**Plier-type nail clipper for dogs**

**Who and why**
- Owners who trim their dog's claws at home. They fear cutting into the quick, and many have small hands.
- A middle-priced tool: cost matters, but it must not feel cheap.
- 200,000 a year.

**What it must do**
- Take a claw up to 12 mm thick and keep it from slipping out.
- Put at least 350 N on the claw from a 150 N squeeze at the middle of the grips. Nothing may bend for good at that squeeze.
- Take off no more than 4.5 mm in one cut, with the paw pushing at up to 5 N. Experienced users must be able to put this limit aside with a finger, and it must stay where it is put.
- Open again by itself, held any way up. Closing it empty takes at most 20 N at the middle of the grips.
- Stay shut in a drawer, with no gap between the edges.

**Size and mass**
- Stored: at most 190 x 65 x 25 mm, over everything that sticks out.
- Open: at most 125 mm over the handle ends.
- At most 150 g.

**Life and surroundings**
- Ten years at home, about 3,000 cuts.
- Damp hands, wiping and rinsing.
- Wear between the edges can be taken up with an ordinary screwdriver and spanner.

**Making it**
- We make pressed-steel hand tools with moulded handles.
- Our largest blanking press gives 100 t.
- Assembly is by hand at a bench, so loose pieces and fitting work cost us most.

---

**What the squeeze has to do**

The claw needs 350 N and the hand gives 150 N, so the lever ratio must be well above 2.3, as the return spring takes a share. I put the claw 24 mm from the pivot and the middle of the grip at 76 mm, a ratio of 3.2. The pivot then carries the hand force and the claw force together: 150 + 150 x 76/24 = 625 N, leaving out the spring's help. That is the main load case. The others are the spring holding the tool open, the spring pulling on the lock, and a paw pushing on the cut limit.

**Edges that hold a round claw**

One blade closing on a flat anvil is simple, but its edge must land exactly and is blunted each time. Two edges that pass each other don't depend on where the stroke ends. Straight passing edges would meet a 12 mm claw at about 14.5° to the centreline. The tangent of that is 0.26, about the friction of horn on steel, so the claw could slide out. I give each edge a round notch of about 6 mm radius.

Each notch has one 35° bevel on its outer face, and the flat inner faces slide on each other. Shut, the edges overlap by 2.8 mm at the deepest point of the notches.

**How far to open**

The levers turn 39°, which sets the edges 13.4 mm apart. At 30° they would be only 9.7 mm apart, too little for the claw. At 45° the handle ends would span about 123 mm, with almost nothing left under the limit; at 39° they span 111 mm. Handles that used the full 190 mm of length would bring the span to 125 mm and add mass for a ratio that isn't needed. The tool is 169 mm long.

**Blades that run through the handles**

Each blade and its tang are one plate of 420 stainless, 2.8 mm thick, hardened to about 53 HRC. Both have the same outline, one turned over, so one blanking die serves both and only the holes differ. The outline is about 380 mm round. In 3 mm stock, before grinding, it needs 380 x 3 x 500 N/mm² = 570 kN, or 58 t, within the press.

The tang hooks round the spring pocket and is 8.7 mm wide there. Bending there is 150 x 47 / (2.8 x 8.7²/6) = 200 MPa, far below the yield of hardened 420.

Handles made as loose half-shells would mean 800,000 shells a year to fit by hand. Instead a PP core is moulded over each tang, and a TPE grip over each core. The grip mould must close on a core that has kept its size, and PP shrinks by about 1.6%. If the steel stopped 60 mm short of the tip, that length would shrink by 1 mm. The tang therefore runs to 5.4 mm from the tip, which leaves 0.09 mm. The price is mass.

One grip shape fits both handles. It fills the holes left by the pins that pinch the tang in the mould, and runs through two key holes beside the tang.

**A pivot that stays as set**

A plain bolt through both blades would set the play by the nut's torque, and the stroke could work the nut loose. So the screw threads into the rear blade, and the front blade turns on a 7.9 mm shoulder in an 8 mm reamed hole. The shoulder stops 0.3 mm short of the rear blade, so turning the screw sets the play. A nylon-insert nut then locks it. Screw and nut are both fast to the rear blade, and the stroke drags neither round.

The screw is 23MnB4, cold headed, thread rolled, hardened to class 10.9 and nickel plated. With 625 N acting 2 mm from the first thread, bending at the 4 mm root is about 200 MPa, against a yield of 900. With 0.02 mm of end play, a claw can part the edges by 0.02 x (24 + 11)/(8 + 11) = 0.04 mm.

**Opening by itself**

A torsion spring would have to share the crowded pivot. A compression coil between the handles needs only two pockets. At 60 mm from the pivot it would have to shorten by 40 mm; at 29 mm it shortens by about 22.

The coil has 1 mm wire, 10 mm outside diameter and 10 active turns: 81,000/(8 x 9³ x 10) = 1.39 N/mm. It is 45 mm long free and 39 open, so it gives 8 N open and 38 N shut. Shut, the pocket floors lean toward each other and leave 14 mm on the closer side, against 12 to 13 mm solid. The pockets flare on the side to which the coil bows.

Each blade's heel stops against the nose of the other handle when open. The handles meet near their ends when shut.

**A cut limit that swings aside**

A ledge fixed to the blade could not be put aside. A round paddle of 304 sheet turns behind the rear blade instead. A 1 mm step in its arm, plus the blade's 2.8 mm, puts it 3.8 mm from the cutting plane.

Friction holds it, from a wave washer pressing with 40 N. If the nut set that force, locking the screw would jam the guard. So the nut clamps a flanged bush, and the bush's length sets the washer's gap. Moving the paddle takes about 40 x 0.2 x 5.4 x 2 / 23.4 = 3.7 N.

**Shut in the drawer**

A loop over the handle ends would rattle and hang in the way during a cut. I put a small lever on the back of the front blade, level with the rear blade. With the handles squeezed, the thumb raises it under the rear blade's heel. Let go, the heel settles in a notch, and the force of about 95 N runs through the lever's rivet, so it can't turn the lever. The handles rest 3.5° from shut, with the edges still overlapping by 1.4 mm.

**Bought parts and assembly**

The M5 lock nut, M4 washer and two wave washers are bought.

1. Rivet the lock's pin flush into the front tang, then mould cores and grips.
2. Fit lock lever, wave washer and plain washer, and roll the rivet's hollow end.
3. Cross the oiled blades and run in the screw.
4. Add guard, wave washer, bush and nut; set the play and tighten the nut.
5. Squeeze the spring into its pockets.

**Check against the brief**

- 12 mm claw: met, 13.4 mm between the edges. Grip on a real claw: to be tested.
- 350 N on the claw: met. The spring takes 38 x 34/76 = 17 N, which leaves 133 x 76/26 = 390 N on a 12 mm claw, whose centre lies about 26 mm out. Pivot friction takes some (133 + 390) x 0.2 x 4/26 = 16 N of that, which leaves about 370 N.
- No lasting bend at 150 N: met by calculation, about 200 MPa in tang and screw.
- Cut of 4.5 mm at most: met, 3.8 mm. Even pushed at its far rim, the paddle lifts only above (40 x 7)/(31.1 + 7) = 7 N.
- Guard stays put and moves with a finger: to be tested.
- Opens by itself: met, 8.3 x 29 = 240 N mm against roughly 30 from a handle's weight.
- 20 N to close: met, 17 N plus slight pivot friction; a spring 10% too strong would make it about 19 N.
- Stays shut without a gap: met, the edges overlap by 1.4 mm with the lock on.
- Stored size: met, 169 x 57 x 20 mm, with the width taken over the thumb tab.
- Open span: met, 111 mm. Reach for small hands, about 92 mm over the middle of the grips: to be tested. Mass: met, about 130 g.
- 3,000 cuts and rinsing: to be tested. The spring wire reaches about 1,020 MPa when shut, which is high, and the screw and spring rely on plating.
- Resetting: met, with a No. 2 screwdriver and an 8 mm spanner.
- Price: not costed.

Weak spots that stay open: the handle wall over the spring pocket is only about 1 mm thick. Forced apart against the opening stop, it may yield from roughly 100 N at the handle, an estimate still to be tested, and if it proves right the handle must be made thicker there; in use only the spring loads that stop. The screw's journal isn't ground after hardening and has 0.1 mm of play, and its end play depends on the assembler's hand.

design.py (build123d, millimetres) builds the pieces and their assembly, and ends with product, the parts list, where each made piece names the folder of its shop programs. Its other words: bodies: what moves as one, the first standing still; joins: how the copies of a body hold; joints: a tree, each at 0 in the pose drawn; after: joints that move first; holds_by: the pair that keeps a setting, or hand, or load; stops: copies that meet at the end of a range; springs: their two ends; order: each copy with the way it comes from, and how far; show: about six seconds of the product at work; stands: false if it is held, hung or bolted down; set: formed after fitting; yearly: how many are made in a year; spec: the ratings, loads, sizes and flows of such a product.

FILE: design.py
"""Plier-style pet nail clipper. Both levers are drawn shut: pivot at the origin, jaws toward +y, shear plane at z = 0."""
from functools import cache
from math import radians, tan

from build123d import *


STROKE = 39  # degrees from open to shut
OPEN = Rot(0, 0, STROKE / 2)

# Blade; corners are x, y and radius
BLADE_T = 2.8
PIVOT_D, PUNCH_PLAY = 8, 0.2  # the front blade's reamed hole, and the play of a journal in a punched one
FRONT_SINK, REAR_SINK = 8.4, 5.8  # countersinks that clear the screw's neck and its thread's run-out
SHANK = [(12.7, -0.5, 80), (6.9, 17.8, 0.8)]
NOTCH = [(3.9, 18.9, 4), (1, 24.2, 6), (3.4, 29, 4)]
JAW = [(5.7, 30.4, 1), (4.6, 33.3, 1.5), (0, 34, 13), (-4.9, 32.3, 1.5)]
HEEL = [(-15.5, -11.1, 1.2), (-9.6, -8.1, 4), (1.2, -11, 4)]  # meets the other handle's nose when open
TANG = [(4.2, -17, 2), (2.6, -24.2, 1.5), (12.7, -27.8, 2), (8.4, -40.3, 2), (3.6, -41, 1.5), (8.5, -65, 80), (8.4, -88, 80),
        (2.6, -117, 10), (5.4, -130, 2), (10.2, -130, 2), (10.2, -112, 30), (12.7, -95, 20), (16, -87, 8), (16.5, -62, 30), (15.3, -46, 8),
        (20.5, -35, 8), (21.2, -25, 8)]  # hooks round the spring pocket, and runs to the handle's end, which keeps the core from shrinking
BEVEL = 35  # at the deepest point of the notch
WHEEL_FLANK, WHEEL_H, WHEEL_APEX = 60, 24, (15.7, 24.1, -10)  # the bevel is a leaning cone, a little narrower at its ends
RIVET_AT, RIVET_HOLE = (13.5, -21.6), 4.1

# Handle; rows are x, y at the parting, then x, y where the flat face begins
HANDLE_T, TAPER = 13.2, 0.5  # thickness at the pivot, and the degrees by which each face falls toward the end
CROWN = [(0, 0), (0.05, 0.35), (0.14, 0.62), (0.32, 0.83), (0.6, 0.95), (1, 1)]  # share of the way in, share of the height
TOP = [(20.9, -15.7, 17.8, -17.4), (6.8, -19, 6.8, -20)]
NOSE = [(2.4, -15, 3, -17.6), (1, -14.9, 2.2, -17.6), (0.3, -16.2, 1.7, -18.4)]
INNER = [(0.3, -38.5, 1.7, -37.5), (1.3, -41.5, 3.6, -40.5), (2.9, -47, 5.3, -47), (5, -58, 7.4, -58), (6, -75, 8.4, -75),
         (5.2, -88, 7.7, -88), (3.3, -100, 5.8, -100), (0.2, -114, 2.7, -114)]
HIP = [(0, -116.5, 2.5, -116.5), (0.2, -119, 2.7, -119)]  # the handles meet here when shut
END = [(4, -132.3, 6.3, -131), (7.8, -135.4, 7.6, -132.2), (11.7, -132.7, 8.8, -131)]
VALLEYS = [(15.5, -121, 11.3, -120.5), (17.7, -109.5, 12.8, -109), (19.7, -98, 14, -97.5), (20.6, -86, 14.8, -86),
           (20.9, -73.5, 15.1, -73.5), (20.3, -61, 14.6, -61)]
SCALLOPS = [0.4, 0.9, 1.2, 1.5, 1.7]  # bulge between two valleys
NECK = [(21.1, -57.5, 14.5, -57.5), (19.9, -52.5, 14.2, -52.5), (19.2, -49, 14.3, -48.5), (19.9, -45.5, 15.2, -44.5),
        (22.5, -41, 17.6, -40), (25.2, -36, 20.4, -35.5), (24.8, -31.5, 20.8, -31.8)]
SEAM = [(27, -31.4), (24.7, -32), (20.8, -33.7), (16.8, -36.8), (14, -40), (11.8, -44.2), (11.1, -49), (12, -59), (12.5, -73),
        (11.1, -88), (8.9, -96.7), (6.7, -105), (7.2, -110), (10, -116), (12.7, -118.8), (15.5, -120.5), (18, -121.5)]
SLEEVE_T, SLEEVE = 8, [(8, -40, 0), (4, -123, 0), (10.3, -123, 0), (18.3, -96, 80), (19.1, -72, 100), (16.8, -46, 8),
                       (22.8, -35.5, 3), (21, -29, 0)]  # the core round the tang, under the grip
SUPPORT_D, SUPPORTS = 2.5, [(13.3, -47), (14.4, -66), (13.6, -85), (9, -108)]  # pairs of mould pins pinch the tang here; the grip fills their holes
KEY_D, KEYS = 2.5, [(15.1, -97), (14.1, -102)]  # beside the tang, the grip runs through the core
DRAFT = 1.5

# Return spring, as it sits with the handles open
SPRING_D, SPRING_WIRE, POCKET_D = 10, 1, 10.4
POCKET_FLARE = 8  # degrees, on the side to which the coil bows
SPRING_Y = -29  # it is drawn straight, but bows between its pockets, the more as they shut
SPRING_COILS, SPRING_FITTED, SPRING_FREE = 10, 39, 45

# Guard
GUARD_POSE, PADDLE_D, PADDLE_AT = 22, 15.4, 23.4
GUARD_T, GUARD_HUB, GUARD_ARM, GUARD_BLEND = 1.21, 14, 11, 2
STEP_AT, STEP_H, STEP_ANGLE, STEP_R = 9, 1, 25, 1.5
GUARD_SWING = (-86, 112)  # from handle to handle, with them open

# Lock lever, about its rivet
LOCK_T, LOCK_HUB, LOCK_BLEND = 1.52, 10, 1
CATCH = [(-4, 2, 0), (3.3, 10.8, 1), (5.1, 10, 0.8), (6, 8.5, 1.3), (7.8, 9.1, 0.8), (9.6, 7.8, 1.5)]  # two horns, and the notch for the rear heel
TAB = [(10.9, 6, 2), (16, 7.1, 10), (21.2, 4.9, 4), (21, -2.7, 4), (3, -0.3, 0)]
LOCK_THROW = 35.5  # until its second horn meets the shut rear blade
LOCKED = {"squeeze": 35.5, "lock": 35}  # let go, the rear heel sits in the notch
LOCK_PLAY = 0.3
LOCK_WAVE, LOCK_WASHER = (9, 5.4, 0.55), (9, 4.3, 0.8)  # outside, bore and fitted height of the wave washer and of ISO 7089 M4
JOURNAL_D, JOURNAL_L = 5.2, LOCK_T + LOCK_WAVE[2]  # the rivet's middle, whose length sets the lever's friction
RIVET_D, RIVET_BORE, RIVET_BORE_DEPTH = 4, 3.3, 1.1
RIVET_HEAD, RIVET_RIM_H = 5.5, 0.4
RIVET_HEAD_H = (RIVET_HEAD - RIVET_D) / 2  # a 90 degree head, flush with the tang, so that the PP over it is whole
RIVET_GRIP = JOURNAL_L + LOCK_WASHER[2]

# Pivot screw: it is run into the rear blade until the front blade has no shake, and the nut locks it there
HEAD_D, HEAD_H, RIM_H = 16.5, 3.5, 1
NOTCHES, NOTCH_V, NOTCH_DEPTH = 24, 60, 1  # V grooves in the rim, as an engraving cutter leaves them
NOTCH_FROM, NOTCH_TO = (6.7, 1.4), (8.5, 0.3)  # radius and height of their root
CROSS, CROSS_W, CROSS_DEPTH, CROSS_POSE = 5.6, 1.2, 2.4, 46  # No. 2 cross recess, with straight flanks
SHOULDER_D, SHOULDER_L, THREAD_D, THREAD_PITCH, SCREW_L = 7.9, 2.5, 5, 0.8, 16  # M5
THREAD_END, LEAD_IN, NECK_R = -SHOULDER_L - THREAD_PITCH, 0.2, 0.2
END_PLAY = 0.02  # of the front blade, as set
NUT_AF, NUT_HEX, NUT_COLLAR, NUT_H = 8, 4.7, 7.5, 6.2  # ISO 7040 M5

# Guard bush: the nut clamps it on the rear blade, and its length sets the guard's friction
GUARD_WAVE = (13, 8.4, 0.7)  # outside, bore and fitted height of the wave washer
BUSH_D, BUSH_L, BUSH_BORE, FLANGE_T = 8, GUARD_T + GUARD_WAVE[2], 5.3, 1.2

DOWN = (Align.CENTER, Align.CENTER, Align.MAX)
UP = (Align.CENTER, Align.CENTER, Align.MIN)


def rounded(corners):
    """A face through corners (x, y, radius)."""
    with BuildSketch() as shape:
        with BuildLine():
            FilletPolyline([c[:2] for c in corners], radius=[c[2] for c in corners], close=True)
        make_face()
    return shape.sketch


def blade_outline():
    return rounded(SHANK + NOTCH + JAW + HEEL + TANG)


@cache
def blade_form():
    with BuildPart() as blade:
        extrude(blade_outline(), BLADE_T, dir=(0, 0, 1))
        with Locations(Location(WHEEL_APEX, (0, BEVEL - WHEEL_FLANK, 0))):
            Cone(0, WHEEL_H / tan(radians(WHEEL_FLANK)), WHEEL_H, align=UP, mode=Mode.SUBTRACT)
    return blade.part


def make_rear_blade():
    """Tapped for the pivot screw."""
    with BuildPart() as blade:
        add(blade_form())
        with Locations(Plane.YX):
            CounterSinkHole(THREAD_D / 2, REAR_SINK / 2, counter_sink_angle=90)
    return blade.part


def make_front_blade():
    """It turns on the screw's shoulder, and carries the lock rivet."""
    with BuildPart() as blade:
        add(blade_form())
        with Locations((0, 0, BLADE_T)):
            CounterSinkHole(PIVOT_D / 2, FRONT_SINK / 2, counter_sink_angle=90)
        with Locations((*RIVET_AT, BLADE_T)):
            CounterSinkHole(RIVET_HOLE / 2, RIVET_HEAD / 2, counter_sink_angle=90)
    return blade.part


@cache
def handle_form():
    """Core and grip as one body."""
    with BuildPart() as form:
        for inward, rise in CROWN:
            top, nose, inner, hip, end, valleys, neck = ([(x + inward * (u - x), y + inward * (v - y)) for x, y, u, v in rows]
                                                         for rows in (TOP, NOSE, INNER, HIP, END, VALLEYS, NECK))
            with BuildSketch(Plane.XY.offset(rise * HANDLE_T / 2).rotated((rise * TAPER, 0, 0))):
                with BuildLine():
                    Polyline(neck[-1], *top, nose[0])
                    ThreePointArc(*nose)
                    Polyline(nose[-1], *inner[:2])
                    Spline(*inner[1:])
                    Spline(inner[-1], *hip, end[0])
                    ThreePointArc(*end)
                    Line(end[-1], valleys[0])
                    for a, b, bulge in zip(valleys, valleys[1:], SCALLOPS):
                        SagittaArc(a, b, -bulge * (1 - 0.9 * inward))
                    Spline(valleys[-1], *neck)
                make_face()
        loft()
        mirror(about=Plane.XY)
    return form.part


@cache
def grip_room():
    """All that lies outside the seam, less the core's sleeve."""
    with BuildPart() as room:
        middle, reach = (SEAM[0][1] + SEAM[-1][1]) / 2, (SEAM[0][1] - SEAM[-1][1]) / 2
        for z in (0, HANDLE_T / 2):
            lean = z * tan(radians(DRAFT))
            seam = [(x - lean, y + lean * (y - middle) / reach) for x, y in SEAM]
            with BuildSketch(Plane.XY.offset(z)):
                with BuildLine():
                    Spline(*seam)
                    Polyline(seam[-1], (seam[0][0], seam[-1][1]), seam[0])
                make_face()
        loft()
        extrude(rounded(SLEEVE), SLEEVE_T / 2, taper=DRAFT, mode=Mode.SUBTRACT)
        for spots, d in ((SUPPORTS, SUPPORT_D), (KEYS, KEY_D)):
            with Locations(spots):
                Cone(d / 2, d / 2 + SLEEVE_T / 2 * tan(radians(DRAFT)), SLEEVE_T / 2, align=UP)
        mirror(about=Plane.XY)
    return room.part


@cache
def spring_pocket():
    with BuildPart() as pocket:
        for depth in (0, SPRING_FITTED / 2):
            radius, flare = POCKET_D / 2 + depth * tan(radians(DRAFT / 2)), depth * tan(radians(POCKET_FLARE)) / 2
            with BuildSketch(Plane.YZ.rotated((0, 0, -STROKE / 2)).offset(SPRING_FITTED / 2 - depth)), Locations((SPRING_Y - flare, 0)):
                Ellipse(radius + flare, radius)
        loft()
    return pocket.part


@cache
def lock_recess():
    """Room for the lock lever in the back of the right handle; the wall under the tab is its stop"""
    with BuildPart() as recess:
        with BuildSketch(Plane.XY.offset(LOCK_PLAY)), Locations(RIVET_AT):
            Circle(LOCK_HUB / 2 + LOCK_PLAY)
            Polygon(TAB[-1][:2], TAB[-2][:2], (TAB[-2][0], LOCK_HUB), (-LOCK_HUB / 2 - LOCK_PLAY, LOCK_HUB), (-LOCK_HUB / 2 - LOCK_PLAY, 0), align=None)
        extrude(amount=-HANDLE_T, taper=-DRAFT)
    return recess.part


@cache
def core_form():
    with BuildPart() as core:
        add(handle_form())
        add([grip_room(), spring_pocket(), blade_form()], mode=Mode.SUBTRACT)
    return core.part


def make_left_handle():
    return core_form()


def make_right_handle():
    """With room for the lock lever."""
    with BuildPart() as handle:
        add(core_form())
        add(lock_recess(), mode=Mode.SUBTRACT)
    return handle.part


def make_grip():
    with BuildPart() as grip:
        add(handle_form())
        add(grip_room(), mode=Mode.INTERSECT)
        add(blade_form(), mode=Mode.SUBTRACT)
    return grip.part


def guard_outline(paddle_at=PADDLE_AT):
    with BuildSketch() as outline:
        Circle(GUARD_HUB / 2)
        Rectangle(GUARD_ARM, paddle_at, align=(Align.CENTER, Align.MIN))
        with Locations((0, paddle_at)):
            Circle(PADDLE_D / 2)
        fillet([v for v in outline.vertices() if abs(abs(v.X) - GUARD_ARM / 2) < 0.01], GUARD_BLEND)
    return outline.sketch


def make_guard():
    """The step in its arm sets how much of the claw is cut."""
    with BuildPart() as guard:
        with BuildSketch(Plane.YZ):
            with BuildLine(Pos(0, GUARD_T / 2)):
                FilletPolyline((-GUARD_HUB, 0), (STEP_AT, 0), (STEP_AT + STEP_H / tan(radians(STEP_ANGLE)), -STEP_H),
                               (PADDLE_AT + PADDLE_D, -STEP_H), radius=STEP_R + GUARD_T / 2)
            trace(line_width=GUARD_T)
        extrude(amount=PADDLE_D, both=True)
        extrude(guard_outline(), 2 * STEP_H, both=True, mode=Mode.INTERSECT)
        Hole((BUSH_D + PUNCH_PLAY) / 2)
    return guard.part


def make_guard_bush():
    with BuildPart() as bush:
        Cylinder(BUSH_D / 2, BUSH_L, align=UP)
        Cylinder(GUARD_HUB / 2, FLANGE_T, align=DOWN)
        fillet(bush.edges().sort_by(Axis.Z)[0], FLANGE_T / 3)
        Hole(BUSH_BORE / 2)
    return bush.part


def lock_outline():
    with BuildSketch() as outline:
        add(rounded((CATCH + TAB)[::-1]))
        Circle(LOCK_HUB / 2)
        fillet([v for v in outline.vertices() if abs(Vector(v).length - LOCK_HUB / 2) < 0.01 and v.Y], LOCK_BLEND)
    return outline.sketch


def make_lock_lever():
    with BuildPart() as lever:
        extrude(lock_outline(), LOCK_T, dir=(0, 0, 1))
        Hole((JOURNAL_D + PUNCH_PLAY) / 2)
    return lever.part


def make_lock_rivet():
    """Two shoulders. An orbital riveter sets the solid end flush in the bare blade's countersink, on a steel anvil. After moulding,
    it rolls the hollow end over the washer, and the journal passes that force to the blade."""
    with BuildPart() as rivet:
        Cylinder(JOURNAL_D / 2, JOURNAL_L, align=DOWN)
        with Locations((0, 0, BLADE_T)):
            Cone(RIVET_D / 2, RIVET_HEAD / 2, RIVET_HEAD_H, align=DOWN)
            Cylinder(RIVET_D / 2, BLADE_T + RIVET_GRIP, align=DOWN)
        with Locations((0, 0, -RIVET_GRIP)):
            Cylinder(RIVET_HEAD / 2, RIVET_RIM_H, align=DOWN)
        fillet(rivet.edges().sort_by(Axis.Z)[0], 0.8 * RIVET_RIM_H)
        with Locations((0, 0, -RIVET_GRIP - RIVET_RIM_H)):
            Cylinder(RIVET_BORE / 2, RIVET_BORE_DEPTH, align=UP, mode=Mode.SUBTRACT)
    return rivet.part


def screw_section():
    """Half the screw as headed, before its thread is rolled."""
    shank, shoulder, floor = (THREAD_D - 0.65 * THREAD_PITCH) / 2, SHOULDER_D / 2, HEAD_H - CROSS_DEPTH
    with BuildSketch() as section:
        with BuildLine():
            Polyline((CROSS_W, HEAD_H), (CROSS_W, floor), (0, floor - CROSS_W / 2), (0, -SCREW_L),
                     (shank - LEAD_IN, -SCREW_L), (shank, LEAD_IN - SCREW_L), (shank, -SHOULDER_L),
                     (shoulder - LEAD_IN, -SHOULDER_L), (shoulder, LEAD_IN - SHOULDER_L), (shoulder, 0), (HEAD_D / 2, 0), (HEAD_D / 2, RIM_H))
            TangentArc((CROSS_W, HEAD_H), (HEAD_D / 2, RIM_H), tangent=(1, -0.1))
        make_face()
        for corner, radius in (((shoulder, 0), NECK_R), ((HEAD_D / 2, RIM_H), RIM_H / 2)):
            fillet(section.vertices().sort_by_distance(corner)[0], radius)
    return section.sketch


def cross():
    with BuildSketch() as recess:
        for turn in (0, 90):
            Rectangle(CROSS, CROSS_W, rotation=turn)
        RegularPolygon(CROSS / 3, 4)
    return recess.sketch


def notch():
    """A V groove that runs down the head's rim."""
    half = NOTCH_DEPTH * tan(radians(NOTCH_V / 2))
    with BuildPart() as groove:
        with BuildSketch(Plane.YZ.offset(NOTCH_FROM[0])), Locations((0, NOTCH_FROM[1])):
            Polygon((0, 0), (half, NOTCH_DEPTH), (-half, NOTCH_DEPTH), align=None)
        run = Vector(NOTCH_TO[0] - NOTCH_FROM[0], 0, NOTCH_TO[1] - NOTCH_FROM[1])
        extrude(amount=run.length, dir=run.normalized())
        with Locations((NOTCH_FROM[0], 0, NOTCH_FROM[1])):
            Cone(0, half, NOTCH_DEPTH, align=UP)
    return groove.part


def make_pivot_screw():
    with BuildPart() as screw:
        revolve(Plane.XZ * screw_section(), Axis.Z)
        with Locations((0, 0, THREAD_END)):
            Cylinder(THREAD_D / 2, SCREW_L + THREAD_END - LEAD_IN, align=DOWN)
        extrude(Pos(0, 0, HEAD_H) * cross(), -CROSS_DEPTH, mode=Mode.SUBTRACT)
        groove = notch()
        with PolarLocations(0, NOTCHES):
            add(groove, mode=Mode.SUBTRACT)
    return screw.part


def make_ring(outside, bore, height):
    """A plain washer, or the room that a pressed wave washer or coil takes"""
    with BuildPart() as ring:
        Cylinder(outside / 2, height, align=UP)
        Hole(bore / 2)
    return ring.part


def make_return_spring():
    return make_ring(SPRING_D, SPRING_D - 2 * SPRING_WIRE, SPRING_FITTED)


def make_lock_nut():
    with BuildPart() as nut:
        with BuildSketch():
            RegularPolygon(NUT_AF / 2, 6, major_radius=False)
        extrude(amount=NUT_HEX)
        Cylinder(NUT_COLLAR / 2, NUT_H, align=UP)
        fillet(nut.edges().sort_by(Axis.Z)[-1], (NUT_H - NUT_HEX) / 2)
        Hole(THREAD_D / 2)
    return nut.part


LEVEL = SCREW_L - END_PLAY - BLADE_T  # the shear plane above the floor
FRONT = Pos(0, 0, LEVEL) * OPEN
REAR = Pos(0, 0, LEVEL) * Rot(0, 180, 0) * OPEN
LOCK = FRONT * Pos(RIVET_AT)
GUARD_Z = LEVEL - BLADE_T - GUARD_T
FLANGE_Z = LEVEL - BLADE_T - BUSH_L

if __name__ == "__main__":
    grip = make_grip()
    assembly = Compound(children=[
        FRONT * make_front_blade(),  # Front blade-1
        REAR * make_rear_blade(),  # Rear blade-1
        FRONT * make_right_handle(),  # Right handle-1
        REAR * make_left_handle(),  # Left handle-1
        FRONT * grip,  # Grip-1
        REAR * grip,  # Grip-2
        LOCK * make_lock_rivet(),  # Lock rivet-1
        LOCK * Pos(0, 0, -LOCK_T) * make_lock_lever(),  # Lock lever-1
        LOCK * Pos(0, 0, -JOURNAL_L) * make_ring(*LOCK_WAVE),  # Lock wave washer-1
        LOCK * Pos(0, 0, -RIVET_GRIP) * make_ring(*LOCK_WASHER),  # Washer-1
        Location((0, 0, SCREW_L), CROSS_POSE) * make_pivot_screw(),  # Pivot screw-1
        Location((0, 0, GUARD_Z), -GUARD_POSE) * make_guard(),  # Guard-1
        Pos(0, 0, FLANGE_Z) * make_ring(*GUARD_WAVE),  # Pivot wave washer-1
        Pos(0, 0, FLANGE_Z) * make_guard_bush(),  # Guard bush-1
        Pos(0, 0, FLANGE_Z - FLANGE_T) * Rot(180, 0, 0) * make_lock_nut(),  # Lock nut-1
        Pos(-SPRING_FITTED / 2, SPRING_Y, LEVEL) * Rot(0, 90, 0) * make_return_spring(),  # Return spring-1
    ])

product = {
    "name": "Pet nail clipper",
    "yearly": 200000,
    "pieces": {
        "Front blade": {"folder": "front_blade", "material": "stainless steel 420", "finish": "brushed stainless steel"},
        "Rear blade": {"folder": "rear_blade", "material": "stainless steel 420", "finish": "brushed stainless steel",
                       "threads": [{"male": False, "d": THREAD_D, "pitch": THREAD_PITCH, "from": [0, 0, 0], "to": [0, 0, BLADE_T]}]},
        "Right handle": {"folder": "right_handle", "material": "PP", "finish": "#ccd98a plastic"},
        "Left handle": {"folder": "left_handle", "material": "PP", "finish": "#ccd98a plastic"},
        "Grip": {"folder": "grip", "material": "TPE", "finish": "#63752f rubber"},
        "Pivot screw": {"folder": "pivot_screw", "material": "bolt steel 23MnB4", "finish": "nickel",
                        "threads": [{"male": True, "d": THREAD_D, "pitch": THREAD_PITCH, "from": [0, 0, THREAD_END], "to": [0, 0, -SCREW_L]}]},
        "Guard bush": {"folder": "guard_bush", "material": "cold-heading steel C10C", "finish": "nickel"},
        "Guard": {"folder": "guard", "material": "stainless steel 304", "finish": "stainless steel"},
        "Lock lever": {"folder": "lock_lever", "material": "stainless steel 304", "finish": "stainless steel"},
        "Lock rivet": {"folder": "lock_rivet", "material": "stainless steel 304", "finish": "stainless steel", "set": True},
        "Return spring": {"folder": "return_spring", "material": "spring steel", "finish": "zinc steel"},
        "Lock wave washer": {"bought": "wave washer 5.4 x 9 x 0.15, free height 0.8, 27 N at 0.55", "material": "stainless spring steel 301", "finish": "stainless steel", "grams": 0.05},
        "Pivot wave washer": {"bought": "wave washer 8.4 x 13 x 0.2, free height 1.1, 40 N at 0.7", "material": "stainless spring steel 301", "finish": "stainless steel", "grams": 0.12},
        "Washer": {"bought": "ISO7089 M4"},
        "Lock nut": {"bought": "ISO7040 M5"},
    },
    "bodies": {
        "rear lever": ["Rear blade-1", "Left handle-1", "Grip-2"],
        "front lever": ["Front blade-1", "Right handle-1", "Grip-1", "Lock rivet-1", "Lock wave washer-1", "Washer-1"],
        "guard": ["Guard-1"],
        "lock": ["Lock lever-1"],
    },
    "joins": [
        ["Right handle-1", "Front blade-1", "overmould"], ["Grip-1", "Right handle-1", "overmould"],
        ["Left handle-1", "Rear blade-1", "overmould"], ["Grip-2", "Left handle-1", "overmould"],
        ["Lock rivet-1", "Front blade-1", "stake"], ["Right handle-1", "Lock rivet-1", "overmould"], ["Lock rivet-1", "Washer-1", "stake"],
    ],
    "joints": [
        {"name": "squeeze", "type": "hinge", "on": "rear lever", "moves": "front lever", "at": [0, 0, LEVEL], "axis": [0, 0, -1], "range": [0, STROKE]},
        {"name": "guard", "type": "hinge", "on": "rear lever", "moves": "guard", "at": [0, 0, GUARD_Z], "axis": [0, 0, 1], "range": GUARD_SWING,
         "holds_by": ["Pivot wave washer-1", "Guard-1"]},  # with the handles shut it swings further to the right
        {"name": "lock", "type": "hinge", "on": "front lever", "moves": "lock", "at": LOCK.position, "axis": [0, 0, 1], "range": [0, LOCK_THROW],
         "after": {"squeeze": STROKE}, "holds_by": ["Lock wave washer-1", "Lock lever-1"]},  # it also turns, idly, with the handles open
    ],

    "stops": [
        {"joint": "squeeze", "at": 0, "between": ["Front blade-1", "Left handle-1"]},
        {"joint": "squeeze", "at": STROKE, "between": ["Right handle-1", "Left handle-1"]},
        {"joint": "guard", "at": GUARD_SWING[0], "between": ["Guard-1", "Right handle-1"]},
        {"joint": "guard", "at": GUARD_SWING[1], "between": ["Guard-1", "Left handle-1"]},
        {"joint": "lock", "at": 0, "between": ["Lock lever-1", "Right handle-1"]},
        {"joint": "lock", "at": LOCK_THROW, "between": ["Lock lever-1", "Rear blade-1"]},
    ],
    "springs": [{"copy": "Return spring-1", "from": ["rear lever", [-SPRING_FITTED / 2, SPRING_Y, LEVEL]], "to": ["front lever", [SPRING_FITTED / 2, SPRING_Y, LEVEL]]}],
    "order": [  # handles and grips are not slid on, but moulded in place
        {"put": ["Rear blade-1"]}, {"put": ["Left handle-1"], "from": [0, -1, 0], "travel": 130}, {"put": ["Grip-2"], "from": [-1, 0, 0], "travel": 30},
        {"group": "front", "steps": [
            {"put": ["Front blade-1"]},
            {"put": ["Lock rivet-1"], "from": [0, 0, -1], "travel": 10},
            {"put": ["Right handle-1"], "from": [0, -1, 0], "travel": 130}, {"put": ["Grip-1"], "from": [1, 0, 0], "travel": 30},
            *[{"put": [copy], "from": [0, 0, -1], "travel": 10} for copy in ("Lock lever-1", "Lock wave washer-1", "Washer-1")]]},
        *[{"put": [copy], "from": [0, 0, 1], "travel": 20} for copy in ("@front", "Pivot screw-1")],
        *[{"put": [copy], "from": [0, 0, -1], "travel": 15} for copy in ("Guard-1", "Pivot wave washer-1", "Guard bush-1", "Lock nut-1")],
        {"put": ["Return spring-1"], "from": [0, -1, 0], "travel": 40},  # it is squeezed short, and let go into its pockets
    ],
    "show": [
        {"move": {"guard": GUARD_POSE}, "seconds": 0.7},
        {"move": {"squeeze": STROKE}, "seconds": 0.9}, {"move": {"squeeze": 0}, "seconds": 0.6},
        {"move": {"squeeze": STROKE}, "seconds": 0.8}, {"move": {"lock": LOCK_THROW}, "seconds": 0.6}, {"move": LOCKED, "seconds": 0.6},
        {"move": {"squeeze": STROKE}, "seconds": 0.4}, {"move": {"lock": 0}, "seconds": 0.6}, {"move": {"squeeze": 0, "guard": 0}, "seconds": 0.8},
    ],
    "stands": False,
    "spec": {"size": [158, 111, 20], "grams": 130, "loads": [{"joint": "squeeze", "newtons": 150}]},
}
